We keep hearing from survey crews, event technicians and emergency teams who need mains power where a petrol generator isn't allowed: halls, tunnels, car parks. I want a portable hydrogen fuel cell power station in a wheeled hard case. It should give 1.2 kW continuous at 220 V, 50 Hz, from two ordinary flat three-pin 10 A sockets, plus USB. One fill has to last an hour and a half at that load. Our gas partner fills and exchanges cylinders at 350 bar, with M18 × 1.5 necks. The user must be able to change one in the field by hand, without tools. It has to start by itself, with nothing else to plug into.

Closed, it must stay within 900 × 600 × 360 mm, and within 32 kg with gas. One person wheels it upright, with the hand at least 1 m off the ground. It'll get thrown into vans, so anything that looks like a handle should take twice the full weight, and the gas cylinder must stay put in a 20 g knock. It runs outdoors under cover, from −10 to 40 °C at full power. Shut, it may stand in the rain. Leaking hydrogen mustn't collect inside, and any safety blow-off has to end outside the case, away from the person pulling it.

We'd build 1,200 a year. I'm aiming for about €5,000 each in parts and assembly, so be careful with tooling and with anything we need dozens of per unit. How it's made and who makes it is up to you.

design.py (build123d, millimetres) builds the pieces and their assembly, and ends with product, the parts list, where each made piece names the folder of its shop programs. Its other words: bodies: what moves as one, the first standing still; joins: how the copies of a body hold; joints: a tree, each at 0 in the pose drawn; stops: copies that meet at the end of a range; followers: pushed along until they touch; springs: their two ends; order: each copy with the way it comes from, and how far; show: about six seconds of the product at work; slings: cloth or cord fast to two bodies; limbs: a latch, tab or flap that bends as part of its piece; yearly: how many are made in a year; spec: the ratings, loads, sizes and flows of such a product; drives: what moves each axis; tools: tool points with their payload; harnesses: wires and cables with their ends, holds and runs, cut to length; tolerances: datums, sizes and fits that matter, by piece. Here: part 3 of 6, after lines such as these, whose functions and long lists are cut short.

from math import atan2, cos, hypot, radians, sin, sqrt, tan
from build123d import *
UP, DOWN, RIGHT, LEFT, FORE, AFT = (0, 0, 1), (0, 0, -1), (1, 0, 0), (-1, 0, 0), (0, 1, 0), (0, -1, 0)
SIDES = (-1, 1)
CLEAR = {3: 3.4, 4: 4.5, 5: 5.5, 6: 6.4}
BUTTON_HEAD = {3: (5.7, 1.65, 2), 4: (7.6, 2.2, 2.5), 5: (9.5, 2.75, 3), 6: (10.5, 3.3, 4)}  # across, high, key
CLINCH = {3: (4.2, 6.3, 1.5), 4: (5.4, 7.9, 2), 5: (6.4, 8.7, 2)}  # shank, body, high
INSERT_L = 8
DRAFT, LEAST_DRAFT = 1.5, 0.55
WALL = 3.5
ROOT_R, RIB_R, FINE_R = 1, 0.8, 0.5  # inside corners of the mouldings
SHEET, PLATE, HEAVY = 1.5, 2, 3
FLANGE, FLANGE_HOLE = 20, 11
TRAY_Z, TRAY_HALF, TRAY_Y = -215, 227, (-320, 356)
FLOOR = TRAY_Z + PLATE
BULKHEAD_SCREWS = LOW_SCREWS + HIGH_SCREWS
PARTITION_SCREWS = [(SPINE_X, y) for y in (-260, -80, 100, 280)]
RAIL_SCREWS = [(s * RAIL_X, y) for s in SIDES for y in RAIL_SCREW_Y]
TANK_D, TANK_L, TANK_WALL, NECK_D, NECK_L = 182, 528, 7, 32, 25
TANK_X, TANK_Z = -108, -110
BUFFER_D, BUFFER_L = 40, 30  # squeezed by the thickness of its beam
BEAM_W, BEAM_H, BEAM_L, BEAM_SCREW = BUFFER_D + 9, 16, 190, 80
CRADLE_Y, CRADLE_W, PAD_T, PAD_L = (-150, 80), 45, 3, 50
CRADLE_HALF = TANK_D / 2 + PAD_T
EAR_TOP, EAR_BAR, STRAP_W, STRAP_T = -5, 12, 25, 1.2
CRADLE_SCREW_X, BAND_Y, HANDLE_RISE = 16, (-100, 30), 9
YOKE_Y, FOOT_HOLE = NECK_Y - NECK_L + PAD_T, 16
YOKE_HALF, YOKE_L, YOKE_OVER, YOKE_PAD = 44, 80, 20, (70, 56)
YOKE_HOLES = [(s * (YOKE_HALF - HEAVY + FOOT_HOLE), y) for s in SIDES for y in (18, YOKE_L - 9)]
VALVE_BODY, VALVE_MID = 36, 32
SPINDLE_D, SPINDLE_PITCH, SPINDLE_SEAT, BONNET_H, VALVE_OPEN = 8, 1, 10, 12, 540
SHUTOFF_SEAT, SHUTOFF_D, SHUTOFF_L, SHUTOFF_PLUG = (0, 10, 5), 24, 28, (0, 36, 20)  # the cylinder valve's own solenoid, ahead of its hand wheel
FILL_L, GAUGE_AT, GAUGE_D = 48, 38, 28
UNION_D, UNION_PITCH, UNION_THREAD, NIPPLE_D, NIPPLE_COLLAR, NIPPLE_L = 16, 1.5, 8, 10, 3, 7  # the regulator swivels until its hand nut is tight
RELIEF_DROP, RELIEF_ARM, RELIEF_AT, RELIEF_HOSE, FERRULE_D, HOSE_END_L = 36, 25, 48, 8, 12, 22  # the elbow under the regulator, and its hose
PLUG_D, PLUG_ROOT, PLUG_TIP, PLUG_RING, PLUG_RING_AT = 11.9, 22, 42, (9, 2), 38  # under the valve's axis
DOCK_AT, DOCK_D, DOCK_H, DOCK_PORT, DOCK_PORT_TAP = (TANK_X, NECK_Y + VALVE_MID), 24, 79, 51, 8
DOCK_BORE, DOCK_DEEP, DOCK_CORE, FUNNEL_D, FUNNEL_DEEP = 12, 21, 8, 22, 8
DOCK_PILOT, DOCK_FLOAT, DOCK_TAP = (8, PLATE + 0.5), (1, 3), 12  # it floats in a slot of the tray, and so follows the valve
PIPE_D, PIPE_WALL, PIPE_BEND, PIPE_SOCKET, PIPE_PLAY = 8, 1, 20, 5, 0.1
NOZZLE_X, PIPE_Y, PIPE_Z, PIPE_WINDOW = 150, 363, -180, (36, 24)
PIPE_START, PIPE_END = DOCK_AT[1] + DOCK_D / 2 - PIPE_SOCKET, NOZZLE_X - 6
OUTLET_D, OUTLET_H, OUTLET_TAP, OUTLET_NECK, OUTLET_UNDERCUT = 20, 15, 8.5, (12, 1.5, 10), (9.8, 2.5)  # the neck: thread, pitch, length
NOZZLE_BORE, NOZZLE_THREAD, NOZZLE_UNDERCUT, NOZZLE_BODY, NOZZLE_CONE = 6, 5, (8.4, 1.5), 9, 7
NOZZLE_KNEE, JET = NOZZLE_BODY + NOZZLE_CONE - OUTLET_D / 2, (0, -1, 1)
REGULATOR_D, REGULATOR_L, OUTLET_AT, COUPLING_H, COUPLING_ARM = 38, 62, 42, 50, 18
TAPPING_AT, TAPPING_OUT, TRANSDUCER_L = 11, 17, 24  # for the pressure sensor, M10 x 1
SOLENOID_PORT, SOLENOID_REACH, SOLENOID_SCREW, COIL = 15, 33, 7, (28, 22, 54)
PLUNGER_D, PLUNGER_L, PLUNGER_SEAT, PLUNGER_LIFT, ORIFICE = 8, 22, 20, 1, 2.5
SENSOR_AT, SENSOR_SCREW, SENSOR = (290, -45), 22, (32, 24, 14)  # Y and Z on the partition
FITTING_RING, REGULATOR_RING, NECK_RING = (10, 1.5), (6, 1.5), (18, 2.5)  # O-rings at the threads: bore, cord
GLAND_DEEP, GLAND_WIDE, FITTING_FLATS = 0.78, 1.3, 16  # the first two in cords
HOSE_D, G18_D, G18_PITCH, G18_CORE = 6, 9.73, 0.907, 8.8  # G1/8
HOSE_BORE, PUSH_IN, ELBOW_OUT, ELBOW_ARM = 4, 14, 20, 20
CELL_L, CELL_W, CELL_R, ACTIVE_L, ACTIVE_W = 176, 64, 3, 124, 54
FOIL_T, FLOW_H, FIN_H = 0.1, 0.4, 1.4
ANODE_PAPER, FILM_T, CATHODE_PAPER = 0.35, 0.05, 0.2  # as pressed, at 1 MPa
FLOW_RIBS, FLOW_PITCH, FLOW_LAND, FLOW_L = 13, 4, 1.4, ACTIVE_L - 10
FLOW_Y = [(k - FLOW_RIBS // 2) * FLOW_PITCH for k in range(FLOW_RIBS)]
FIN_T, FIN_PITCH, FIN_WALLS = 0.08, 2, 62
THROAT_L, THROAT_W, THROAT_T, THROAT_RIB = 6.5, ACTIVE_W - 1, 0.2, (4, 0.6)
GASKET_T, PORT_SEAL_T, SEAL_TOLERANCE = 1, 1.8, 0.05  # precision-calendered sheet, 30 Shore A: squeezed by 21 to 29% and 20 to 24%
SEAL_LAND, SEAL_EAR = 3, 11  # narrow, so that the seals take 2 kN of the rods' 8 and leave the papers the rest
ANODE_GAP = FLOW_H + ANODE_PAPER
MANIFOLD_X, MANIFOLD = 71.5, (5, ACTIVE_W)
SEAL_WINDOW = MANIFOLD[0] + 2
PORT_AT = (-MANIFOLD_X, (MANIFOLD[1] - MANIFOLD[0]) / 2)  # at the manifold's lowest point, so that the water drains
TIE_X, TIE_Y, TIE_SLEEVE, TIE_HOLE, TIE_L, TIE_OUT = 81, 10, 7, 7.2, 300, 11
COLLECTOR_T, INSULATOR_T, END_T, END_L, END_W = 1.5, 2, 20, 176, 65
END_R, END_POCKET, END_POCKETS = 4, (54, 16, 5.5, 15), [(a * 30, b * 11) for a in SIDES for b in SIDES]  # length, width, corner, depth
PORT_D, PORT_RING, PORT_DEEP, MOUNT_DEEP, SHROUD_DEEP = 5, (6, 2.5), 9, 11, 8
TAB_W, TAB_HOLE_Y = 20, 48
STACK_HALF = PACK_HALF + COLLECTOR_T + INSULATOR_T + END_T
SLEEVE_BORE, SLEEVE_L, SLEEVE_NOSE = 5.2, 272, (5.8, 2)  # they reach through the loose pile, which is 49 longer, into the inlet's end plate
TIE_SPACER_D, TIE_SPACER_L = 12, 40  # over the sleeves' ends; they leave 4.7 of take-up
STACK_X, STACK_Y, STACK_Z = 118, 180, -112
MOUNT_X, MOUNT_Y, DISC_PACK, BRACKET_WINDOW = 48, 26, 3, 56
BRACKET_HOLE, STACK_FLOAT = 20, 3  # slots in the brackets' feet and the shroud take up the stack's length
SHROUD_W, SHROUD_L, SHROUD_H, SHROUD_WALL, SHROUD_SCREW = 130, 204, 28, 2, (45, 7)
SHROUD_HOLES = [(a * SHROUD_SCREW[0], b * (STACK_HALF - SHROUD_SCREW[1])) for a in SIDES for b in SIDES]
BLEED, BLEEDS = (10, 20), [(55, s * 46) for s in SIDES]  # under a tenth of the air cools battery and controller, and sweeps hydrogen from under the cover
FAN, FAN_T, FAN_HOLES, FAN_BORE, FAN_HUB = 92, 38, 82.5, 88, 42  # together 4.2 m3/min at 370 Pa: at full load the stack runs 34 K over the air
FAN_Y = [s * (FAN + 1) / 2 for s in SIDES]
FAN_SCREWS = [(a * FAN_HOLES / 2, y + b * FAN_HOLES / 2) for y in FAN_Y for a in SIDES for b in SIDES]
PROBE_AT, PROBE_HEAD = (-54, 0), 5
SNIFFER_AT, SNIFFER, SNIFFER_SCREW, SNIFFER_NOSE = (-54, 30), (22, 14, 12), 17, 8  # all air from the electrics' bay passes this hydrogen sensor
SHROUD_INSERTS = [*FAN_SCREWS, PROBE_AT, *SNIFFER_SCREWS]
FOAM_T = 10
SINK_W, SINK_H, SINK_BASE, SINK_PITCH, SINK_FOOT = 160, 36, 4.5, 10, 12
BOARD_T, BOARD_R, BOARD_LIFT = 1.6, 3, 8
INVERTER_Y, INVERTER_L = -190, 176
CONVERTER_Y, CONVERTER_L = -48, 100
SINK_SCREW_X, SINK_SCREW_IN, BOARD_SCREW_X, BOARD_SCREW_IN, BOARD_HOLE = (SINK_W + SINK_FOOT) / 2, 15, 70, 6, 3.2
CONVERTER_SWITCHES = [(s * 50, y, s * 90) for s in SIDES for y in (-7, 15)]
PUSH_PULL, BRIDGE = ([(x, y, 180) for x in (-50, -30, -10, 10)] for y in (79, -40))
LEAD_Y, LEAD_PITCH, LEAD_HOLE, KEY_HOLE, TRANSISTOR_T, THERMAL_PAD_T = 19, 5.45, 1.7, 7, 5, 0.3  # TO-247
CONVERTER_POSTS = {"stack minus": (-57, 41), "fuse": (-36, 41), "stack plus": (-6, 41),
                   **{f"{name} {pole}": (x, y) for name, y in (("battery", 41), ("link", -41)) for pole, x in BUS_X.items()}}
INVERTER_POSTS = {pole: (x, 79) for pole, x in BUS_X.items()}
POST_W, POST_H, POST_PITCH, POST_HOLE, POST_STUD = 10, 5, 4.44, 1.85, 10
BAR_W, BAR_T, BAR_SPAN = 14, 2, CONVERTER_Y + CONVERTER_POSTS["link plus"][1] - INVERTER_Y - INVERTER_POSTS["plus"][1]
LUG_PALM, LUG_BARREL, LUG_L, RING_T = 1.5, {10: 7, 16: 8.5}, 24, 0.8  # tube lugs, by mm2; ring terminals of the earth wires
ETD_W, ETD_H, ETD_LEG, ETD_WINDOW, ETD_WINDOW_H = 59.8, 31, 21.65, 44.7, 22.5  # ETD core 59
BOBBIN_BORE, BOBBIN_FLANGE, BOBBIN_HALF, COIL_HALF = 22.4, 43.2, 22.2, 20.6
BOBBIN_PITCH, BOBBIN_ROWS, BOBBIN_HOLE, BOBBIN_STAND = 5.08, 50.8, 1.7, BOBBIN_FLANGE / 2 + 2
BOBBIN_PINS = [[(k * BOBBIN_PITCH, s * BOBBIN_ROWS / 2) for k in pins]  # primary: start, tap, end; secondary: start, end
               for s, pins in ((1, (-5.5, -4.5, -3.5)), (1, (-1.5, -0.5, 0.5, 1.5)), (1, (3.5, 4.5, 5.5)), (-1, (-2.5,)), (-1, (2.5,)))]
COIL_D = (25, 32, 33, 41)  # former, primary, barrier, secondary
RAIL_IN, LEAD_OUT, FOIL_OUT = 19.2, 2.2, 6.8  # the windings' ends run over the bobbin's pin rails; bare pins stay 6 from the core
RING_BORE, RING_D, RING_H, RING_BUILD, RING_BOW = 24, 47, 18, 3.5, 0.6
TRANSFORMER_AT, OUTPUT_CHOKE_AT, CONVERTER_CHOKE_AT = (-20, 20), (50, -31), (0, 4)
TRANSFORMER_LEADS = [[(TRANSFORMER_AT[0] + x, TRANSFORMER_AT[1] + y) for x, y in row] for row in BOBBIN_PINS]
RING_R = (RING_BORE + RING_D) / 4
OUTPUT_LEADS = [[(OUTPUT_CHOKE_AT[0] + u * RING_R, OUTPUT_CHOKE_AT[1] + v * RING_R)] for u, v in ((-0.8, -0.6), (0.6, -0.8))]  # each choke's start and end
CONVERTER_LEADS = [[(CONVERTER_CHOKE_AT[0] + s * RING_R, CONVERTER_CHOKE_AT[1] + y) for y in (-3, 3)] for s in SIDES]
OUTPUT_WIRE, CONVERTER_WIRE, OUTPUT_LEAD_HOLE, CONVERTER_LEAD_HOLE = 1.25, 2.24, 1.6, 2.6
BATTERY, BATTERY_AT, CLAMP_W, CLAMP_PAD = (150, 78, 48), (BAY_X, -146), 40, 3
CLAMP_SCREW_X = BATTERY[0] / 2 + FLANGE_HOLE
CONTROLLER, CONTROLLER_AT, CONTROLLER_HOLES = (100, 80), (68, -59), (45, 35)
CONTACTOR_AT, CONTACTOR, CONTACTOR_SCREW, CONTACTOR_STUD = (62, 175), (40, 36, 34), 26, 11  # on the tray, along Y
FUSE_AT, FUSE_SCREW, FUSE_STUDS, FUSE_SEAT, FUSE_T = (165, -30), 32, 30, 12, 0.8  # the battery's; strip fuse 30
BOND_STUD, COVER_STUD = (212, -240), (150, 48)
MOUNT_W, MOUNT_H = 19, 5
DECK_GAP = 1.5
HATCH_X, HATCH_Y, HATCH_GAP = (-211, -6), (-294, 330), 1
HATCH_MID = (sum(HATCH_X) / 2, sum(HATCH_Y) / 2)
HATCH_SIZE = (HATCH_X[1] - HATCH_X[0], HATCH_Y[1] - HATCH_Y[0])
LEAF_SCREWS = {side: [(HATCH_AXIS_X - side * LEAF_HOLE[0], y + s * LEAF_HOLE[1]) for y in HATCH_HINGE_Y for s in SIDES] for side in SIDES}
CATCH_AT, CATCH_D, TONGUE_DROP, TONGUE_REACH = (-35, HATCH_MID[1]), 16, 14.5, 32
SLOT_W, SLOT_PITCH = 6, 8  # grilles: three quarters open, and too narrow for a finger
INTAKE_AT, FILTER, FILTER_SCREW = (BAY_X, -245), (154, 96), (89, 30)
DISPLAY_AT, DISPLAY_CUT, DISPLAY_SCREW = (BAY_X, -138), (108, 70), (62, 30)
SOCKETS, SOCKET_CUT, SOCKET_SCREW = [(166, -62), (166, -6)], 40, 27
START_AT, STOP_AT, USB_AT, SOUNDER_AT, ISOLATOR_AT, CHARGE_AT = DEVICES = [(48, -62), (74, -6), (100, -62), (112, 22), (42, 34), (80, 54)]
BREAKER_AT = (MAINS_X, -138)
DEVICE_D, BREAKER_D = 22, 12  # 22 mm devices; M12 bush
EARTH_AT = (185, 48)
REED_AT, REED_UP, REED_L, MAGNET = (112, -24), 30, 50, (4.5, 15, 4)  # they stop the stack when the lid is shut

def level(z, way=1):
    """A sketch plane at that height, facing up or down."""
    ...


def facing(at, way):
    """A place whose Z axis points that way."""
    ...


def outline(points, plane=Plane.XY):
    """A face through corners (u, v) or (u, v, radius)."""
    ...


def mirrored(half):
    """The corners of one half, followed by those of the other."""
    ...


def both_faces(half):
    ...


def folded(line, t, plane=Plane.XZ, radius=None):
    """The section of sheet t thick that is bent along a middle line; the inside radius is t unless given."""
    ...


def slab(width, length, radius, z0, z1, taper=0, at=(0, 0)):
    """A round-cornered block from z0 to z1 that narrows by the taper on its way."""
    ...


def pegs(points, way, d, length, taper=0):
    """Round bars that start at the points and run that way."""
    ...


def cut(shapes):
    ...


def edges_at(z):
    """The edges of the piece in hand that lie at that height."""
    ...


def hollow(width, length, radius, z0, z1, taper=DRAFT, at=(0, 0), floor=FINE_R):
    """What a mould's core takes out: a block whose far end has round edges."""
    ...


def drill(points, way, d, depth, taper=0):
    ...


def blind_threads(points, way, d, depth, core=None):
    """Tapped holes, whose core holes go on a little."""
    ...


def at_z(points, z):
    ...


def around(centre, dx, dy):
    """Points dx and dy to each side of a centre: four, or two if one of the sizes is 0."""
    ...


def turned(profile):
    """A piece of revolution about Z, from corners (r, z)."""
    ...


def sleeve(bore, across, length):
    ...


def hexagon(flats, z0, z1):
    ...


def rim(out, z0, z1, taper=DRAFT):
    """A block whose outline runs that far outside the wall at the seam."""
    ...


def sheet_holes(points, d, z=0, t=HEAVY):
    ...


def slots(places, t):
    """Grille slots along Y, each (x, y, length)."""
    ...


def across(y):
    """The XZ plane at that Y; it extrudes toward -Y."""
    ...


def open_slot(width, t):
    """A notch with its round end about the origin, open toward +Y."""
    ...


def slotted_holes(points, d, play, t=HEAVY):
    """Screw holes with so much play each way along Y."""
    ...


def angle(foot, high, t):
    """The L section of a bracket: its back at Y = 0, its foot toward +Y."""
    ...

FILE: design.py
def make_neck_yoke():
    """Stops the cylinder's shoulder; two cheeks brace it against a knock of 20 g."""
    axis, cheek, mid, relief = TANK_Z - FLOOR, YOKE_HALF - HEAVY / 2, HEAVY / 2, 3 * HEAVY
    top = axis + YOKE_OVER
    with BuildPart() as yoke:
        extrude(folded(mirrored([(-cheek, YOKE_L), (-cheek, mid)]), HEAVY, level(relief)), amount=top - relief, dir=UP)
        for s in SIDES:
            extrude(folded([(s * cheek, relief), (s * cheek, mid), (s * (cheek + FOOT_HOLE + 7), mid)], HEAVY, across(YOKE_L)), amount=YOKE_L - relief, dir=AFT)
        extrude(outline([(FOOT_HOLE, top), (YOKE_L, top), (YOKE_L, FLANGE)], Plane.YZ), amount=YOKE_HALF, both=True, mode=Mode.SUBTRACT)
        cut(Pos(0, HEAVY, axis) * Plane.XZ.location * open_slot(NECK_D + 3, HEAVY))
        fillet(edges_at(top).filter_by(Axis.Y).filter_by_position(Axis.X, -NECK_D, NECK_D), 5)
        sheet_holes(YOKE_HOLES, CLEAR[4])
    return yoke.part


def make_yoke_pad():
    with BuildPart() as pad:
        add(slab(*YOKE_PAD, 3, 0, PAD_T, 0, (0, YOKE_OVER - 5 - YOKE_PAD[1] / 2)))
        cut(open_slot(NECK_D + 1, PAD_T))
    return pad.part


def make_cylinder():
    """Carbon fibre over an aluminium liner, with a neck M18 x 1.5."""
    r, neck, shoulder, w = TANK_D / 2, NECK_D / 2, TANK_L - NECK_L, TANK_WALL
    dome = r - neck - 2
    return turned([(0, 0), (r, 0, dome), (r, shoulder, dome), (neck, shoulder), (neck, TANK_L), (9, TANK_L), (9, shoulder - 2 * w), (r - w, shoulder - 2 * w, dome), (r - w, 2 * w, dome), (0, 2 * w)])


def make_buffer_beam():
    """Takes the cylinder's weight to the bulkhead's flanges when the case stands on its wheels."""
    with BuildPart() as beam:
        extrude(folded(mirrored([((SHEET - BEAM_W) / 2, BEAM_H), ((SHEET - BEAM_W) / 2, SHEET / 2)]), SHEET), amount=BEAM_L / 2, both=True)
        fillet(edges_at(BEAM_H).filter_by(Axis.X), 6)
        sheet_holes([(0, 0)], CLEAR[5])
        sheet_holes(around((0, 0), 0, BEAM_SCREW), CLINCH[4][0])
    return beam.part


def make_buffer():
    return turned([(2.5, 0), (BUFFER_D / 2, 0), (BUFFER_D / 2, BUFFER_L, 3), (0, BUFFER_L), (0, 12), (2.5, 12)])


def make_strap():
    """Webbing over the cylinder, looped round each ear of the cradle; its tails are left off."""
    r, top, low = TANK_D / 2, EAR_TOP + STRAP_T, EAR_TOP - EAR_BAR - STRAP_T
    with BuildPart() as strap:
        with BuildSketch(Plane.XZ):
            Circle(r + STRAP_T)
            Circle(r, mode=Mode.SUBTRACT)
            split(bisect_by=Plane.ZX)
            add(outline([(r, 0), (r, low), (CRADLE_HALF + HEAVY + STRAP_T, low, 1), (CRADLE_HALF + HEAVY + STRAP_T, top, 1), (r + STRAP_T, top), (r + STRAP_T, 0)]))
            with Locations((r + STRAP_T, EAR_TOP)):
                Rectangle(PAD_T + HEAVY - STRAP_T, EAR_BAR, align=(Align.MIN, Align.MAX), mode=Mode.SUBTRACT)
            mirror(about=Plane.YZ)
        extrude(amount=STRAP_W / 2, both=True)
    return strap.part


def make_buckle():
    with BuildPart() as buckle:
        add(slab(38, STRAP_W + 7, 3, 0, 9))
        cut(slab(30, STRAP_W + 1, 1, 3, 9))
        extrude(outline([(-10, 3), (2, 3), (13, 8), (13, 10), (-10, 10, 3)], Plane.XZ), amount=STRAP_W / 2 - 1, both=True)
    return buckle.part


def make_cylinder_handle():
    """Two bands round the cylinder and a loop between them; about the cylinder's axis."""
    top, (near, far) = TANK_D / 2 + 1.4 * STRAP_T, BAND_Y
    line = [(near - STRAP_W / 2, top), (near + STRAP_W / 2, top), (near + STRAP_W, top + HANDLE_RISE), (far - STRAP_W, top + HANDLE_RISE), (far - STRAP_W / 2, top), (far + STRAP_W / 2, top)]
    with BuildPart() as handle:
        add([facing((0, y - STRAP_W / 2, 0), FORE) * sleeve(TANK_D, TANK_D + 2 * STRAP_T, STRAP_W) for y in BAND_Y])
        extrude(folded(line, STRAP_T, Plane.YZ, 5), amount=STRAP_W / 2, both=True)
        add([slab(STRAP_W, STRAP_W, 0, TANK_D / 2 + 0.2, top, 0, (0, y)) for y in BAND_Y])
    return handle.part


def gland(ring):
    """The room for an O-ring in the shoulder of a thread, from Z = 0 up."""
    bore, cord = ring
    return sleeve(bore, bore + 2 * GLAND_WIDE * cord, GLAND_DEEP * cord)


def make_cylinder_valve():
    """About the crossing of its axes: stem toward -Y, solenoid opposite, outlet toward -X, fill port and gauge opposite, the relief's plug below."""
    half, (_, seat_y, seat_z), (ring, cord) = VALVE_BODY / 2, SHUTOFF_SEAT, PLUG_RING
    with BuildPart() as valve:
        add(slab(VALVE_BODY, VALVE_MID + half, 4, -half, half, 0, (0, (half - VALVE_MID) / 2)))
        add(pegs([(0, -VALVE_MID, 0)], AFT, 18, 20) + pegs([(0, 0, half)], UP, 22, BONNET_H) + pegs([(half, 0, 0)], RIGHT, 14, FILL_L) + pegs([(-half, 0, 0)], LEFT, UNION_D, UNION_THREAD))
        add(pegs([(GAUGE_AT, 0, 0)], UP, 12, 10) + pegs([(GAUGE_AT, 0, 10)], UP, GAUGE_D, 14))
        add(pegs([(0, half, seat_z)], FORE, SHUTOFF_D, SHUTOFF_L) + pegs([SHUTOFF_PLUG], DOWN, 8, 6))
        add(pegs([(0, 0, 0)], DOWN, 16, PLUG_ROOT) + pegs([(0, 0, 0)], DOWN, PLUG_D, PLUG_TIP))
        chamfer(edges_at(-PLUG_TIP), 1)
        cut(Pos(0, 0, -PLUG_RING_AT - GLAND_WIDE * cord / 2) * sleeve(ring, DOCK_BORE, GLAND_WIDE * cord))
        drill([(0, 0, -PLUG_TIP)], UP, 5, PLUG_TIP - half)  # the relief's glass bulb and piston are left off
        # the gas stands over the solenoid's seat, and goes on from it to the spindle's
        drill([(0, 0, 0)], AFT, 4, VALVE_MID + 20)
        drill([(0, 0, 0), (0, 0, seat_z)], FORE, ORIFICE, seat_y)
        drill([SHUTOFF_SEAT], FORE, 15, 3)
        drill([SHUTOFF_SEAT], FORE, PLUNGER_D + 0.1, PLUNGER_L + PLUNGER_LIFT)
        drill([(0, 0, SPINDLE_SEAT)], DOWN, 3, SPINDLE_SEAT - seat_z + 1.5)
        drill([(0, 0, SPINDLE_SEAT)], UP, SPINDLE_D, half + BONNET_H)
        drill([(0, 0, SPINDLE_SEAT + 1.5)], LEFT, ORIFICE, SPINDLE_D)
        drill([(-SPINDLE_D, 0, -2)], UP, 4, SPINDLE_SEAT + 5)
        drill([(-SPINDLE_D, 0, 0)], LEFT, 3, half + UNION_THREAD)
        cut(facing((0, -VALVE_MID, 0), FORE) * gland(NECK_RING))
    return valve.part


def make_valve_wheel():
    """Z = 0 at the bonnet's foot; the spindle's nose is screwed down on the seat."""
    r, nose = SPINDLE_D / 2, SPINDLE_SEAT - VALVE_BODY / 2
    with BuildPart() as wheel:
        add(turned([(0, nose), (2.2, nose), (2.2, nose + 4), (r, nose + 4), (r, 14), (14, 14), (22, 20), (22, 32, 3), (0, 32)]))
        with PolarLocations(24, 8):
            Cylinder(5, 32, align=(Align.CENTER, Align.CENTER, Align.MIN), mode=Mode.SUBTRACT)
    return wheel.part


def make_regulator():
    """Along Z from the root of its nipple; the outlet G1/8 points along X, and the relief's elbow, with its hose's ferrule along Y, lies opposite."""
    r, stem, collar, drop = REGULATOR_D / 2, NIPPLE_D / 2, UNION_D / 2 - 1, RELIEF_DROP
    with BuildPart() as regulator:
        add(turned([(1.5, -NIPPLE_L), (collar, -NIPPLE_L), (collar, NIPPLE_COLLAR - NIPPLE_L), (stem, NIPPLE_COLLAR - NIPPLE_L), (stem, 0),
                    (r - 4, 0), (r - 4, 20), (r, 22), (r, REGULATOR_L, 3), (0, REGULATOR_L), (0, OUTLET_AT + 3), (1.5, OUTLET_AT + 3)]))
        cut(Pos(0, 0, -NIPPLE_L) * gland(REGULATOR_RING))
        add(pegs([(r - 4, 0, OUTLET_AT)], RIGHT, 17, 5))
        drill([(r + 1, 0, OUTLET_AT)], LEFT, G18_D, 8)
        drill([(0, 0, OUTLET_AT)], RIGHT, 4, r)
        add(pegs([(0, TAPPING_OUT, TAPPING_AT)], AFT, 16, 6))
        drill([(0, TAPPING_OUT, TAPPING_AT)], AFT, 10, 9)
        drill([(0, 0, TAPPING_AT)], FORE, 2, TAPPING_OUT)
        add(pegs([(4 - r, 0, RELIEF_AT)], LEFT, 14, drop + 11 - r) + pegs([(-drop, 0, RELIEF_AT)], FORE, FERRULE_D, RELIEF_ARM))
        drill([(-drop, 0, RELIEF_AT)], FORE, 5, RELIEF_ARM)
    return regulator.part


def pipe_socket():
    """The room for the pipe's end from Z = 0 up, and under the drill's cone the bore that goes on."""
    r, bore = (PIPE_D + PIPE_PLAY) / 2, PIPE_D / 2 - PIPE_WALL
    return turned([(0, -2 * bore), (bore, -2 * bore), (bore, 0.6 * (bore - r)), (r, 0), (r, PIPE_SOCKET), (0, PIPE_SOCKET)])


def make_relief_dock():
    """Stands on the tray; its funnel finds the valve's plug. The pipe and the regulator's relief hose join it from +Y."""
    r, bore, (pilot, low), pipe = DOCK_D / 2, DOCK_BORE / 2, DOCK_PILOT, PIPE_Z - FLOOR
    with BuildPart() as dock:
        add(turned([(0, -low), (pilot / 2, -low), (pilot / 2, 0), (r, 0), (r, DOCK_H), (FUNNEL_D / 2, DOCK_H), (bore, DOCK_H - FUNNEL_DEEP), (bore, DOCK_H - DOCK_DEEP), (0, DOCK_H - DOCK_DEEP)]))
        drill([(0, 0, pipe - PIPE_D / 2)], UP, DOCK_CORE, DOCK_H)
        cut(facing((0, r - PIPE_SOCKET, pipe), FORE) * pipe_socket())
        blind_threads([(0, r, DOCK_PORT)], AFT, G18_D, DOCK_PORT_TAP, G18_CORE)  # G1/8
        blind_threads([(0, 0, -low)], UP, 5, DOCK_TAP)
    return dock.part


def make_relief_pipe():
    with BuildPart() as pipe:
        with BuildLine() as path:
            FilletPolyline((TANK_X, PIPE_START), (TANK_X, PIPE_Y), (PIPE_END, PIPE_Y), radius=PIPE_BEND)
        with BuildSketch(Plane((TANK_X, PIPE_START, 0), z_dir=FORE)):
            Circle(PIPE_D / 2)
            Circle(PIPE_D / 2 - PIPE_WALL, mode=Mode.SUBTRACT)
        sweep(path=path.line)
    return pipe.part


def make_relief_elbow():
    """Z = 0 on the back of the bulkhead, which its neck is nutted in; the pipe comes from -X, and the nozzle is screwed in on top."""
    r, (neck, _, length), (waist, wide), pipe = OUTLET_D / 2, OUTLET_NECK, OUTLET_UNDERCUT, PIPE_Y - TRAY_Y[1]
    with BuildPart() as outlet:
        add(turned([(0, -length), (neck / 2 - 1, -length), (neck / 2, 1 - length), (neck / 2, -wide), (waist / 2, -wide), (waist / 2, 0), (r, 0), (r, OUTLET_H), (0, OUTLET_H)]))
        blind_threads([(0, 0, OUTLET_H)], DOWN, G18_D, OUTLET_TAP, G18_CORE)  # G1/8
        cut(facing((PIPE_END - NOZZLE_X, 0, pipe), LEFT) * pipe_socket())
    return outlet.part


def make_relief_nozzle():
    """Z = 0 at the elbow's face; its mouth lies square in the cone, toward -Y. It is set in locking thread sealant, with the mouth toward the lid."""
    r, bore, (waist, wide), top = OUTLET_D / 2, NOZZLE_BORE / 2, NOZZLE_UNDERCUT, NOZZLE_BODY + NOZZLE_CONE
    with BuildPart() as nozzle:
        add(turned([(0, -NOZZLE_THREAD), (G18_D / 2 - 0.5, -NOZZLE_THREAD), (G18_D / 2, 0.5 - NOZZLE_THREAD), (G18_D / 2, 0), (waist / 2, 0), (waist / 2, wide),  # G1/8
                    (r - 1, wide), (r, wide + 1), (r, NOZZLE_BODY), (r - NOZZLE_CONE, top), (0, top)]))
        cut(turned([(0, -NOZZLE_THREAD), (bore, -NOZZLE_THREAD), (bore, NOZZLE_KNEE + 0.9), (0, NOZZLE_KNEE + 2)]))
        cut(facing((0, 0, NOZZLE_KNEE), JET) * turned([(0, -0.6 * bore), (bore, 0), (bore, OUTLET_D), (0, OUTLET_D)]))
    return nozzle.part


def make_blow_off_plug():
    """Keeps rain and insects out of the nozzle."""
    r = NOZZLE_BORE / 2
    return turned([(0, 1), (r + 1.5, 1), (r + 1.5, 0), (r + 0.1, 0), (r - 0.1, -4), (r - 0.8, -4), (r - 0.8, 0), (0, 0)])


def make_hose_end():
    """A G1/8 stud that swivels in the crimped ferrule."""
    with BuildPart() as fitting:
        add([hexagon(13, 0, 5), *pegs([(0, 0, 0)], DOWN, G18_D, 6), *pegs([(0, 0, 0)], UP, FERRULE_D, HOSE_END_L)])
        drill([(0, 0, -6)], UP, 5, HOSE_END_L + 6)
    return fitting.part


def make_hand_nut():
    """Captive on the regulator's nipple; Z = 0 behind the collar."""
    mouth, back = 0.5 - NIPPLE_COLLAR - UNION_THREAD, NIPPLE_L - NIPPLE_COLLAR - 0.5
    with BuildPart() as nut:
        add(turned([(NIPPLE_D / 2 + 0.1, back), (NIPPLE_D / 2 + 0.1, 0), (UNION_D / 2, 0), (UNION_D / 2, mouth), (UNION_D + 1, mouth, 1), (UNION_D + 1, back, 1)]))
        with PolarLocations(UNION_D + 3, 8):
            Cylinder(4, 4 * UNION_THREAD, mode=Mode.SUBTRACT)
    return nut.part


def make_pressure_sensor():
    """It tells the controller how full the cylinder is; its plug M8 sits on top."""
    with BuildPart() as sensor:
        add([hexagon(FITTING_FLATS, 0, 6), turned([(0, -8), (5, -8), (5, 0), (6.8, 0), (6.8, TRANSDUCER_L - 7), (4, TRANSDUCER_L - 7), (4, TRANSDUCER_L), (0, TRANSDUCER_L)])])
        cut(gland(FITTING_RING))
    return sensor.part


def elbow(body, high, arm):
    """A G1/8 fitting on a hexagon, whose mouth for the hose points along Y."""
    with BuildPart() as part:
        add([hexagon(FITTING_FLATS, 0, 5), *pegs([(0, 0, 0)], DOWN, G18_D, 6), *pegs([(0, 0, 5)], UP, body, high + 1.5), *pegs([(0, 0, high)], FORE, 11, arm)])
        drill([(0, 0, -6)], UP, 4.5, high + 8.5)
        drill([(0, 0, high)], FORE, HOSE_BORE, arm)
        drill([(0, arm, high)], AFT, HOSE_D, PUSH_IN)
        cut(gland(FITTING_RING))
    return part.part


def make_coupling():
    with BuildPart() as coupling:
        add(elbow(15, COUPLING_H, COUPLING_ARM))
        add(Pos(0, 0, 20) * sleeve(15, 20, 16))
    return coupling.part


def make_elbow():
    return elbow(12, ELBOW_OUT, ELBOW_ARM)


def make_solenoid_valve():
    """On its mounting face, with a push-in fitting at each end of X; the gas enters at -X, over the seat."""
    with BuildPart() as valve:
        add([slab(30, 24, 2, 0, 24), slab(*COIL[:2], 4, 24, COIL[2]), hexagon(10, COIL[2], COIL[2] + 4), *pegs([(-SOLENOID_REACH, 0, SOLENOID_PORT)], RIGHT, 12, 2 * SOLENOID_REACH)])
        drill([(-SOLENOID_REACH, 0, SOLENOID_PORT)], RIGHT, 4, SOLENOID_REACH - 3.5)
        drill([(SOLENOID_REACH, 0, SOLENOID_PORT)], LEFT, 4, SOLENOID_REACH + 2)
        drill([(x, 0, SOLENOID_PORT) for x in (-SOLENOID_REACH, SOLENOID_REACH - PUSH_IN)], RIGHT, HOSE_D, PUSH_IN)
        drill([(x, 0, SOLENOID_PORT) for x in (-5.5, 0)], UP, ORIFICE, PLUNGER_SEAT - SOLENOID_PORT)
        drill([(0, 0, PLUNGER_SEAT)], UP, 15, 3)
        drill([(0, 0, PLUNGER_SEAT)], UP, PLUNGER_D + 0.1, PLUNGER_L + PLUNGER_LIFT)
        drill(at_z(around((0, 0), 0, SOLENOID_SCREW), 0), UP, 4, 8)
    return valve.part


def make_plunger():
    return turned([(0, 0), (2, 0), (PLUNGER_D / 2, 2), (PLUNGER_D / 2, PLUNGER_L), (0, PLUNGER_L)])


def eared_box(width, length, high, screw_x):
    """A bought unit's body on a flange with two screw holes."""
    with BuildPart() as part:
        add([slab(2 * screw_x + 11, length, 4, 0, HEAVY), slab(width, length, 2, HEAVY, high)])
        sheet_holes(around((0, 0), screw_x, 0), CLEAR[4])
    return part.part


def make_hydrogen_sensor():
    with BuildPart() as sensor:
        add([eared_box(*SENSOR, SENSOR_SCREW), Pos(0, 0, SENSOR[2]) * sleeve(9, 13, 4)])
    return sensor.part


def make_exhaust_sensor():
    """Its nose reaches into the shroud."""
    with BuildPart() as sensor:
        add([eared_box(*SNIFFER, SNIFFER_SCREW), *pegs([(0, 0, 0)], DOWN, SNIFFER_NOSE - 0.5, 10)])
    return sensor.part


# ---------------------------------------------------------------- Stack


def cell_sheet(t, manifolds=True):
    """A layer with the cell's outline and the holes for the sleeved tie rods."""
    with BuildPart() as layer:
        with BuildSketch():
            RectangleRounded(CELL_L, CELL_W, CELL_R)
            with Locations(around((0, 0), TIE_X, TIE_Y)):
                Circle(TIE_HOLE / 2, mode=Mode.SUBTRACT)
            if manifolds:
                with Locations(around((0, 0), MANIFOLD_X, 0)):
                    SlotOverall(MANIFOLD[1], MANIFOLD[0], rotation=90, mode=Mode.SUBTRACT)
        extrude(amount=t)
    return layer.part


def embossed(length, land, high, rows, z):
    """Ribs along X with flanks at 45 degrees, standing at that height."""
    return [slab(length + 2 * high, land + 2 * high, 0, z, z + high, 45, (0, y)) for y in rows]


def make_bipolar_plate():
    """Its embossed ribs bear on the anode; hydrogen runs between them from manifold to manifold."""
    ribs = lambda z: embossed(FLOW_L, FLOW_LAND, FLOW_H, FLOW_Y, z)
    with BuildPart() as plate:
        add(cell_sheet(FOIL_T))
        add(ribs(FOIL_T))
        cut(ribs(0))
    return plate.part


def ring_seal(length, t, ears, tails=0):
    """A narrow land round a window, with ears that hang on the rods' sleeves; its short sides may run on toward -X."""
    with BuildPart() as seal:
        with BuildSketch():
            RectangleRounded(length + 2 * SEAL_LAND, ACTIVE_W + 2 * SEAL_LAND, 1)
            if tails:
                with Locations(around((-length / 2, 0), 0, (ACTIVE_W + SEAL_LAND) / 2)):
                    Rectangle(SEAL_LAND + tails, SEAL_LAND, align=(Align.MAX, Align.CENTER))
            with Locations(ears):
                Circle(SEAL_EAR / 2)
            fillet([v for v in vertices() if abs(abs(v.X) - length / 2 - SEAL_LAND) < 0.01 and abs(v.Y) < 2 * TIE_Y], 1)
            with Locations(ears):
                Circle(TIE_SLEEVE / 2, mode=Mode.SUBTRACT)
            RectangleRounded(length, ACTIVE_W, 2, mode=Mode.SUBTRACT)
        extrude(amount=t)
    return seal.part


def make_anode_gasket():
    """Rings the flow field together with both manifolds."""
    return ring_seal(2 * MANIFOLD_X + SEAL_WINDOW, GASKET_T, around((0, 0), TIE_X, TIE_Y))


def make_mea():
    """Coated membrane between two carbon papers. Its stiff frame is flush with the cathode's paper, so the fin backs the anode gasket."""
    with BuildPart() as mea:
        add([cell_sheet(FILM_T + CATHODE_PAPER), slab(ACTIVE_L, ACTIVE_W, 2, -ANODE_PAPER, 0)])
    return mea.part


def make_thick_paper():
    return slab(ACTIVE_L, ACTIVE_W, 2, 0, ANODE_PAPER)


def make_cathode_fin():
    """Foil folded to square waves: it carries the current, and leaves the cathode open to the air."""
    t, upper, lower = FIN_T / 2, [], []
    for k in range(FIN_WALLS):
        x, s = k * FIN_PITCH, -1 if k % 2 else 1
        upper += [(x - s * t, FIN_T if 0 < k < FIN_WALLS - 1 else 0), (x - s * t, FIN_H)][::s]
        lower += [(x + s * t, 0), (x + s * t, FIN_H - FIN_T)][::s]
    with BuildPart() as fin:
        extrude(outline(lower + upper[::-1], across(CELL_W)), amount=CELL_W)
    return fin.part


def make_port_bridge():
    """Stands on its embossed ribs in the throat from manifold to flow field: it keeps that open, and backs the port seals there."""
    ribs = lambda z: embossed(*THROAT_RIB, ANODE_GAP - THROAT_T, FLOW_Y, z)
    with BuildPart() as bridge:
        add(slab(THROAT_L, THROAT_W, FINE_R, 0, THROAT_T))
        add(ribs(THROAT_T))
        cut(ribs(0))
    return bridge.part


def make_port_seal():
    """Leads a manifold past the open cathode, and backs the anode gasket as far as the fin; about the manifold."""
    return ring_seal(SEAL_WINDOW, PORT_SEAL_T, around((TIE_X - MANIFOLD_X, 0), 0, TIE_Y), MANIFOLD_X - (SEAL_WINDOW + ACTIVE_L) / 2 - SEAL_LAND)


def make_collector():
    with BuildPart() as collector:
        add(cell_sheet(COLLECTOR_T, False))
        extrude(outline(mirrored([(TAB_W / 2, CELL_W / 2), (TAB_W / 2, TAB_HOLE_Y + TAB_W / 2, 4)])), amount=COLLECTOR_T)
        sheet_holes([(0, TAB_HOLE_Y)], CLEAR[6])  # lug M6
        sheet_holes([PORT_AT], PORT_D)
    return collector.part


def make_insulator():
    """Its port hole is the gland of an O-ring."""
    with BuildPart() as insulator:
        add(cell_sheet(INSULATOR_T, False))
        sheet_holes([PORT_AT], PORT_RING[0] + 2 * PORT_RING[1])
    return insulator.part

def make_end_plate():
    """Z = 0 toward the cells; pockets in the outer face leave ribs along the span."""
    with BuildPart() as plate:
        add(slab(END_L, END_W, END_R, 0, END_T))
        cut([slab(*END_POCKET[:3], END_T - END_POCKET[3], END_T, 0, at) for at in END_POCKETS])
        drill(at_z(around((0, 0), TIE_X, TIE_Y), 0), UP, TIE_HOLE, END_T)
        drill([(*PORT_AT, 0)], UP, PORT_D, END_T)
        blind_threads([(*PORT_AT, END_T)], DOWN, G18_D, PORT_DEEP, G18_CORE)  # G1/8
        blind_threads([(s * MOUNT_X, MOUNT_Y, END_T) for s in SIDES], DOWN, 5, MOUNT_DEEP)
        blind_threads([(s * SHROUD_SCREW[0], -END_W / 2, END_T - SHROUD_SCREW[1]) for s in SIDES], FORE, 4, SHROUD_DEEP)
    return plate.part


def make_rod_sleeve():
    """Its tapered nose leads the layers on."""
    bore, r, (tip, nose) = SLEEVE_BORE / 2, TIE_SLEEVE / 2, SLEEVE_NOSE
    return turned([(bore, 0), (r, 0), (r, SLEEVE_L - nose), (tip / 2, SLEEVE_L), (bore, SLEEVE_L)])


def make_tie_spacer():
    return sleeve(TIE_HOLE, TIE_SPACER_D, TIE_SPACER_L)


def make_stack_bracket():
    """Holds the stack over the tray; the air and a power lead pass its window."""
    hole = STACK_Z - MOUNT_Y - FLOOR
    with BuildPart() as bracket:
        extrude(angle(BRACKET_HOLE + STACK_FLOAT + 7, hole + 9, HEAVY), amount=MOUNT_X + 9, both=True)
        extrude(outline(mirrored([(BRACKET_WINDOW / 2, 16, 6), (BRACKET_WINDOW / 2, hole - 10, 6)]), across(HEAVY)), amount=HEAVY, mode=Mode.SUBTRACT)
        drill([(s * MOUNT_X, 0, hole) for s in SIDES], FORE, CLEAR[5], HEAVY)
        cut(slotted_holes(around((0, BRACKET_HOLE), MOUNT_X, 0), CLEAR[4], STACK_FLOAT))
    return bracket.part


def make_shroud():
    """Gathers the air from the cathodes for the fans; its flanges lie on the end plates."""
    with BuildPart() as shroud:
        add(slab(SHROUD_W, SHROUD_L, 6, 0, SHROUD_H, 3))
        fillet(shroud.edges().group_by(Axis.Z)[-1], 3)
        add(slab(SHROUD_W + 10, 2 * int(STACK_HALF), 5, 0, SHROUD_WALL))
        fillet(edges(Select.NEW).group_by(Axis.Z)[-1], ROOT_R)
        cut(hollow(SHROUD_W - 2 * SHROUD_WALL, SHROUD_L - 2 * SHROUD_WALL, 4, 0, SHROUD_H - SHROUD_WALL, 3, floor=ROOT_R))
        add(pegs(at_z(SHROUD_INSERTS, SHROUD_H - SHROUD_WALL), DOWN, 9, INSERT_L - 1, DRAFT))
        drill(at_z(SHROUD_INSERTS, SHROUD_H), DOWN, 4.85, INSERT_L + 2, LEAST_DRAFT)
        drill([(0, y, 0) for y in FAN_Y], UP, FAN_BORE, SHROUD_H)
        cut([slab(*BLEED, 3, 0, SHROUD_H, 0, at) for at in BLEEDS])
        drill([(*SNIFFER_AT, 0)], UP, SNIFFER_NOSE, SHROUD_H)
        cut(slotted_holes(SHROUD_HOLES, CLEAR[4], STACK_FLOAT / 2))
    return shroud.part


def make_thermistor():
    """A screw-in probe whose tip stands in the air just over the cathodes."""
    with BuildPart() as probe:
        add([hexagon(7, 0, PROBE_HEAD), turned([(0, 2 - SHROUD_H), (1.5, 2 - SHROUD_H, 1), (1.5, -6), (2, -6), (2, 0), (0, 0)])])
    return probe.part


def make_fan_frame():
    """It blows along Z; the motor hangs on four struts at the outlet."""
    with BuildPart() as frame:
        add([slab(FAN, FAN, 5, 0, 4), slab(FAN, FAN, 5, FAN_T - 4, FAN_T), *pegs([(0, 0, 0)], UP, FAN - 0.4, FAN_T)])
        corners = at_z(around((0, 0), FAN_HOLES / 2, FAN_HOLES / 2), 0)
        add(pegs(corners, UP, 8, FAN_T))
        drill(corners, UP, CLEAR[4], FAN_T)
        drill([(0, 0, 0)], UP, FAN_BORE, FAN_T)
        add([slab(FAN_BORE + 2, 4, 0, FAN_T - 3, FAN_T), slab(4, FAN_BORE + 2, 0, FAN_T - 3, FAN_T)])
        add(turned([(2, 7), (FAN_HUB / 2 - 3, 7), (FAN_HUB / 2 - 3, FAN_T - 4), (FAN_HUB / 2, FAN_T - 4), (FAN_HUB / 2, FAN_T), (0, FAN_T), (0, FAN_T - 6), (2, FAN_T - 6)]))
    return frame.part


def make_fan_rotor():
    hub, top = FAN_HUB / 2, FAN_T - 5
    with BuildPart() as blade:
        for r, chord, pitch in ((hub - 2, 24, 55), (FAN_BORE / 2 - 3, 30, 38)):
            with BuildSketch(Plane.YZ.offset(r)):
                with Locations((0, top / 2 + 1)):
                    Rectangle(chord, 1.4, rotation=pitch)
        loft()
    with BuildPart() as rotor:
        add(turned([(0, 2), (hub, 2, 3), (hub, top), (hub - 2.5, top), (hub - 2.5, 5), (1.98, 5), (1.98, FAN_T - 6), (0, FAN_T - 6)]))
        with PolarLocations(0, 7):
            add(blade.part)
    return rotor.part


def make_fan_gasket():
    """Seals each fan against the cover plate, so that no exhaust comes back."""
    with BuildPart() as gasket:
        add(slab(FAN + 16, 2 * FAN + 17, 8, 0, FOAM_T))
        sheet_holes([(0, y) for y in FAN_Y], FAN_BORE - 2, 0, FOAM_T)
        sheet_holes(FAN_SCREWS, BUTTON_HEAD[4][0] + 0.4, 0, FOAM_T)
    return gasket.part


# ---------------------------------------------------------------- Power electronics


def sink_section():
    """It stands on its outer walls, with the fins hanging in the air tunnel."""
    half, root, wall = SINK_W / 2, SINK_H - SINK_BASE, 2.5
    section = [(half, SINK_H, 1), (half, HEAVY, 1), (half + SINK_FOOT, HEAVY), (half + SINK_FOOT, 0), (half - wall, 0), (half - wall, root, 1)]
    for k in range(7):
        x = (6.5 - k) * SINK_PITCH
        section += [(x + 1, root, 1), (x + 0.85, 8, 0.7), (x - 0.85, 8, 0.7), (x - 1, root, 1)]
    return mirrored(section)


def sink_feet(length):
    return around((0, 0), SINK_SCREW_X, length / 2 - SINK_SCREW_IN)


def board_screws(length):
    return around((0, 0), BOARD_SCREW_X, length / 2 - BOARD_SCREW_IN)


def heat_sink(length, transistors):
    with BuildPart() as sink:
        extrude(outline(sink_section(), Plane.XZ), amount=length / 2, both=True)
        sheet_holes(sink_feet(length), CLEAR[4])
        sheet_holes(board_screws(length) + [at[:2] for at in transistors], 3, SINK_H - SINK_BASE, SINK_BASE)
    return sink.part


def make_inverter_sink():
    return heat_sink(INVERTER_L, PUSH_PULL + BRIDGE)


def make_converter_sink():
    return heat_sink(CONVERTER_L, CONVERTER_SWITCHES)


def lying(transistors):
    return [Pos(x, y) * Rot(0, 0, turn) for x, y, turn in transistors]


def lead_places(seat):
    """Gate, drain and source."""
    return [tuple((lying([seat])[0] * Pos(k * LEAD_PITCH, LEAD_Y)).position)[:2] for k in (1, 0, -1)]


def post_pins(x=0, y=0):
    return [(x + a * POST_PITCH, y + b * POST_PITCH) for a in (-1, 0, 1) for b in (-1, 0, 1)]


def power_board(length, transistors, posts, *coils):
    """A bare board over its sink, with holes for leads, and for the key that reaches the transistors' screws."""
    leads, pins = [at for seat in transistors for at in lead_places(seat)], [pin for at in posts.values() for pin in post_pins(*at)]
    with BuildPart() as board:
        with BuildSketch():
            RectangleRounded(SINK_W, length, BOARD_R)
            for places, d in ((board_screws(length), BOARD_HOLE), (lying(transistors), KEY_HOLE), (leads, LEAD_HOLE), (pins, POST_HOLE), *coils):
                with Locations(places):
                    Circle(d / 2, mode=Mode.SUBTRACT)
        extrude(amount=BOARD_T)
    return board.part


def make_inverter_board():
    return power_board(INVERTER_L, PUSH_PULL + BRIDGE, INVERTER_POSTS, (sum(TRANSFORMER_LEADS, []), BOBBIN_HOLE), (sum(OUTPUT_LEADS, []), OUTPUT_LEAD_HOLE))


def make_converter_board():
    return power_board(CONVERTER_L, CONVERTER_SWITCHES, CONVERTER_POSTS, (sum(CONVERTER_LEADS, []), CONVERTER_LEAD_HOLE))


def make_controller_board():
    with BuildPart() as board:
        add(slab(*CONTROLLER, BOARD_R, 0, BOARD_T))
        sheet_holes(around((0, 0), *CONTROLLER_HOLES), BOARD_HOLE)
    return board.part


def make_board_terminal():
    """A block on nine solder pins, with a stud M5."""
    with BuildPart() as post:
        add([slab(POST_W, POST_W, 0, 0, POST_H), *pegs([(0, 0, POST_H)], UP, 5, POST_STUD), *(slab(1.1, 1.1, 0, -2.5, 0, 0, at) for at in post_pins())])
    return post.part


def make_bus_bar():
    """Joins converter and inverter; its slot takes up the play between them."""
    with BuildPart() as bar:
        with BuildSketch():
            RectangleRounded(BAR_W, BAR_SPAN + BAR_W, 3)
            with Locations((0, BAR_SPAN / 2)):
                Circle(CLEAR[5] / 2, mode=Mode.SUBTRACT)
            with Locations((0, -BAR_SPAN / 2)):
                SlotCenterToCenter(2, CLEAR[5], rotation=90, mode=Mode.SUBTRACT)
        extrude(amount=BAR_T)
    return bar.part


def make_lug(d, mm2):
    """A tube lug about its stud, with the barrel along X."""
    with BuildPart() as lug:
        add([slab(20, 11, 4, 0, LUG_PALM, 0, (4, 0)), *pegs([(10, 0, LUG_BARREL[mm2] / 2 + 0.1)], RIGHT, LUG_BARREL[mm2], LUG_L - 10)])
        sheet_holes([(0, 0)], CLEAR[d])
    return lug.part


def make_transistor():
    """TO-247 on its back, about its screw hole, with the leads bent up."""
    with BuildPart() as transistor:
        add(slab(15.9, 21, 0, 0, TRANSISTOR_T, 0, (0, 4.3)))
        for k in (-1, 0, 1):
            extrude(folded([(14, 2.7), (LEAD_Y, 2.7), (LEAD_Y, BOARD_LIFT + 3)], 0.6, Plane.YZ.offset(k * LEAD_PITCH)), amount=0.7, both=True)
        drill([(0, 0, 0)], UP, 3.6, TRANSISTOR_T)
    return transistor.part


def make_thermal_pad(t):
    with BuildPart() as pad:
        add(slab(19, 32, 0, 0, t, 0, (0, 7)))
        sheet_holes([(0, 0)], 3.2)
    return pad.part


def make_ferrite_core():
    """One half of an ETD core 59; the mating faces at Z = 0."""
    with BuildPart() as core:
        add(slab(ETD_W, ETD_LEG + 0.05, 0, 0, ETD_H))
        cut(sleeve(ETD_LEG, ETD_WINDOW, ETD_WINDOW_H))
    return core.part


def make_bobbin():
    """ETD bobbin 59 along Z; its pin rails, toward +Y, stand on the board, and its flanges are notched for the windings' ends."""
    with BuildPart() as bobbin:
        add(turned(both_faces([(BOBBIN_BORE / 2, BOBBIN_HALF), (BOBBIN_FLANGE / 2, BOBBIN_HALF), (BOBBIN_FLANGE / 2, COIL_HALF), (COIL_D[0] / 2, COIL_HALF)])))
        add([slab(COIL_D[2] + 5, RAIL_IN - COIL_D[0] / 2, 0, s * COIL_HALF, s * BOBBIN_HALF, 0, (0, (RAIL_IN + COIL_D[0] / 2) / 2)) for s in SIDES])
        cut([slab(COIL_D[2], deep + 0.1, 0, s * COIL_HALF, s * BOBBIN_HALF, 0, (0, RAIL_IN - deep / 2)) for s, deep in zip(SIDES, (LEAD_OUT, FOIL_OUT))])
        add([slab(ETD_W, BOBBIN_STAND - RAIL_IN, 0, s * COIL_HALF, s * (COIL_HALF + 8), 0, (0, (BOBBIN_STAND + RAIL_IN) / 2)) for s in SIDES])
        add(bobbin_pins())
    return bobbin.part


def bobbin_pins():
    return pegs([(x, RAIL_IN - LEAD_OUT, z) for row in BOBBIN_PINS for x, z in row], FORE, 1.4, LEAD_OUT + BOBBIN_STAND - RAIL_IN + 3)


def coil(layer, margin=0, *ends, deep=LEAD_OUT):
    """One layer on the bobbin; each of its ends is a line (X, Z) that runs over a rail and round its pins."""
    with BuildPart() as winding:
        add(turned(both_faces([(d / 2, COIL_HALF - margin) for d in COIL_D[layer:layer + 2]])))
        for line in ends:
            extrude(folded(line, LEAD_OUT, across(RAIL_IN), 0.5), amount=deep, dir=AFT)
        cut(bobbin_pins())
    return winding.part


def make_primary_winding():
    """Push-pull foil winding, 3 + 3 turns, with start, tap and end."""
    edge, pins = COIL_HALF + LEAD_OUT / 2, BOBBIN_PINS[0][0][1]
    halves = [[(s * 4, edge), (s * 11, edge), (s * 14, pins), (s * (ETD_W / 2 - 0.5), pins)] for s in SIDES]
    return coil(0, 0, *halves, *([(0, COIL_HALF), (0, pins), (s * 9, pins)] for s in SIDES), deep=FOIL_OUT)


def make_winding_barrier():
    return coil(1)


def make_secondary_winding():
    """24 turns of triple-insulated litz wire, with margins for creepage; its ends are sleeved as far as the pins."""
    return coil(2, 4, *([(x / 2, 8 - COIL_HALF), (x, 2 - COIL_HALF), (x, z - 2)] for row in BOBBIN_PINS[3:] for x, z in row))


def ring_section(build, bow=0):
    """The outline so far round a ring core. Thick wire, bent over the core's edges, bows off its faces."""
    top = RING_H / 2 + build
    crown = [(RING_R, top + bow, RING_H)] if bow else []
    return outline(both_faces([(RING_BORE / 2 - build, top, 2 + build), *crown, (RING_D / 2 + build, top, 2 + build)]), Plane.XZ)


def make_choke_core():
    with BuildPart() as core:
        revolve(ring_section(0), Axis.Z)
    return core.part


def choke_winding(build, wire, leads, middle):
    with BuildPart() as winding:
        revolve(ring_section(build) - ring_section(0, RING_BOW), Axis.Z)
        # the core is bare on its rim between the first turn and the last
        cut(slab(2 * build + 2, 4, 0, 3 - RING_H / 2, RING_H / 2 - 3, 0, (RING_D / 2 + build, 0)))
        add(pegs([(x - middle[0], y - middle[1], -RING_H / 2 - 1) for x, y in sum(leads, [])], DOWN, wire, build + BOARD_T))
    return winding.part


def make_filter_winding():
    return choke_winding(RING_BUILD, OUTPUT_WIRE, OUTPUT_LEADS, OUTPUT_CHOKE_AT)


def make_converter_winding():
    return choke_winding(RING_BUILD + 0.5, CONVERTER_WIRE, CONVERTER_LEADS, CONVERTER_CHOKE_AT)


def make_tie_mount():
    """The bundle lies along X; the tie passes under the bridge."""
    with BuildPart() as mount:
        add([slab(MOUNT_W, MOUNT_W, 2, 0, 2), slab(9, 6, 1, 2, MOUNT_H)])
        cut(slab(5, 6, 0, 2, MOUNT_H - 1.3))
    return mount.part


def make_battery():
    with BuildPart() as battery:
        add(slab(*BATTERY[:2], 0, 0, BATTERY[2]))
        fillet(battery.edges(), 4)
    return battery.part


def hat(half, high, brim, t):
    """A hat section: its brims lie on Z = 0, its crown is that high (or low) inside."""
    way = 1 if high > 0 else -1
    return folded(mirrored([(-brim, way * t / 2), (-half - t / 2, way * t / 2), (-half - t / 2, high + way * t / 2)]), t)


def lips(half, high, end, t):
    """The section across a hat's crown, with a lip on each side that reaches to the height end."""
    crown = high + t / 2 if high > 0 else high - t / 2
    return folded(mirrored([(-half - t / 2, end), (-half - t / 2, crown)]), t, Plane.YZ)


def make_battery_clamp():
    high = BATTERY[2] + CLAMP_PAD - 1
    with BuildPart() as clamp:
        extrude(hat(BATTERY[0] / 2 + 0.3, high, CLAMP_SCREW_X + 7, SHEET), amount=CLAMP_W / 2, both=True)
        extrude(lips(BATTERY[1] / 2 + 0.3, high, BATTERY[2] / 2 - 4, SHEET), amount=CLAMP_W, both=True)
        sheet_holes(around((0, 0), CLAMP_SCREW_X, 0), CLEAR[4])
    return clamp.part


def make_battery_pad():
    return slab(BATTERY[0] - 20, CLAMP_W, 3, 0, CLAMP_PAD)


def make_contactor():
    with BuildPart() as contactor:
        add([eared_box(*CONTACTOR, CONTACTOR_SCREW), slab(2, 30, 0, CONTACTOR[2], CONTACTOR[2] + 12)])
        add(pegs(at_z(around((0, 0), CONTACTOR_STUD, 0), CONTACTOR[2]), UP, 5, 11))
    return contactor.part


def make_fuse_holder():
    """Strip holder 30, with studs M5."""
    with BuildPart() as holder:
        add(eared_box(50, 22, FUSE_SEAT, FUSE_SCREW))
        cut(slab(18, 22, 0, FUSE_SEAT - 5, FUSE_SEAT))
        add(pegs(at_z(around((0, 0), FUSE_STUDS / 2, 0), FUSE_SEAT), UP, 5, 12))
    return holder.part


def make_fuse():
    with BuildPart() as fuse:
        add([slab(41, 12, 2, 0, FUSE_T), slab(16, 12.4, 1, -3.5, 4.5)])
        sheet_holes(around((0, 0), FUSE_STUDS / 2, 0), CLEAR[5])
    return fuse.part


# ---------------------------------------------------------------- Cover plate


def make_cover_plate():
    reach = {k: round(sqrt((FAN_BORE / 2) ** 2 - (k * SLOT_PITCH) ** 2)) for k in range(-5, 6)}
    exhaust = [(STACK_X + k * SLOT_PITCH, STACK_Y + y + s * (r + 1.5) / 2, r - 1.5) for y in FAN_Y for k, r in reach.items() for s in SIDES]
    with BuildPart() as cover:
        add(rim(-WALL - DECK_GAP, 0, PLATE, 0))
        cut([slots(exhaust, PLATE), slab(FILTER[0] + 7, FILTER[1] + 5, 2, 0, PLATE, 0, INTAKE_AT)])
        cut([slab(*HATCH_SIZE, 8, 0, PLATE, 0, HATCH_MID), slab(*DISPLAY_CUT, 2, 0, PLATE, 0, DISPLAY_AT), *(slab(SOCKET_CUT, SOCKET_CUT, 2, 0, PLATE, 0, at) for at in SOCKETS)])
        sheet_holes(RAIL_SCREWS + BULKHEAD_SCREWS + PARTITION_SCREWS, CLEAR[4])
        sheet_holes(PANEL_SCREWS, CLINCH[4][0])
        sheet_holes(DEVICES, DEVICE_D + 0.5)  # 22 mm holes
        sheet_holes([BREAKER_AT, REED_AT], BREAKER_D + 0.3)
        sheet_holes([EARTH_AT, COVER_STUD], 5)
    return cover.part


def make_hatch():
    """Slotted at both ends, so that no hydrogen gathers under it."""
    local = lambda points: [(x - HATCH_MID[0], y - HATCH_MID[1]) for x, y in points]
    with BuildPart() as hatch:
        add(slab(HATCH_SIZE[0] - 2 * HATCH_GAP, HATCH_SIZE[1] - 2 * HATCH_GAP, 7, 0, PLATE))
        cut(slots([(1.5 * k * SLOT_PITCH, s * (HATCH_SIZE[1] / 2 - y), 50) for k in range(-5, 6) for s in SIDES for y in (50, 110)], PLATE))
        sheet_holes(local(LEAF_SCREWS[-1]), CLINCH[4][0])
        sheet_holes(local([CATCH_AT]), CATCH_D + 0.3)
    return hatch.part
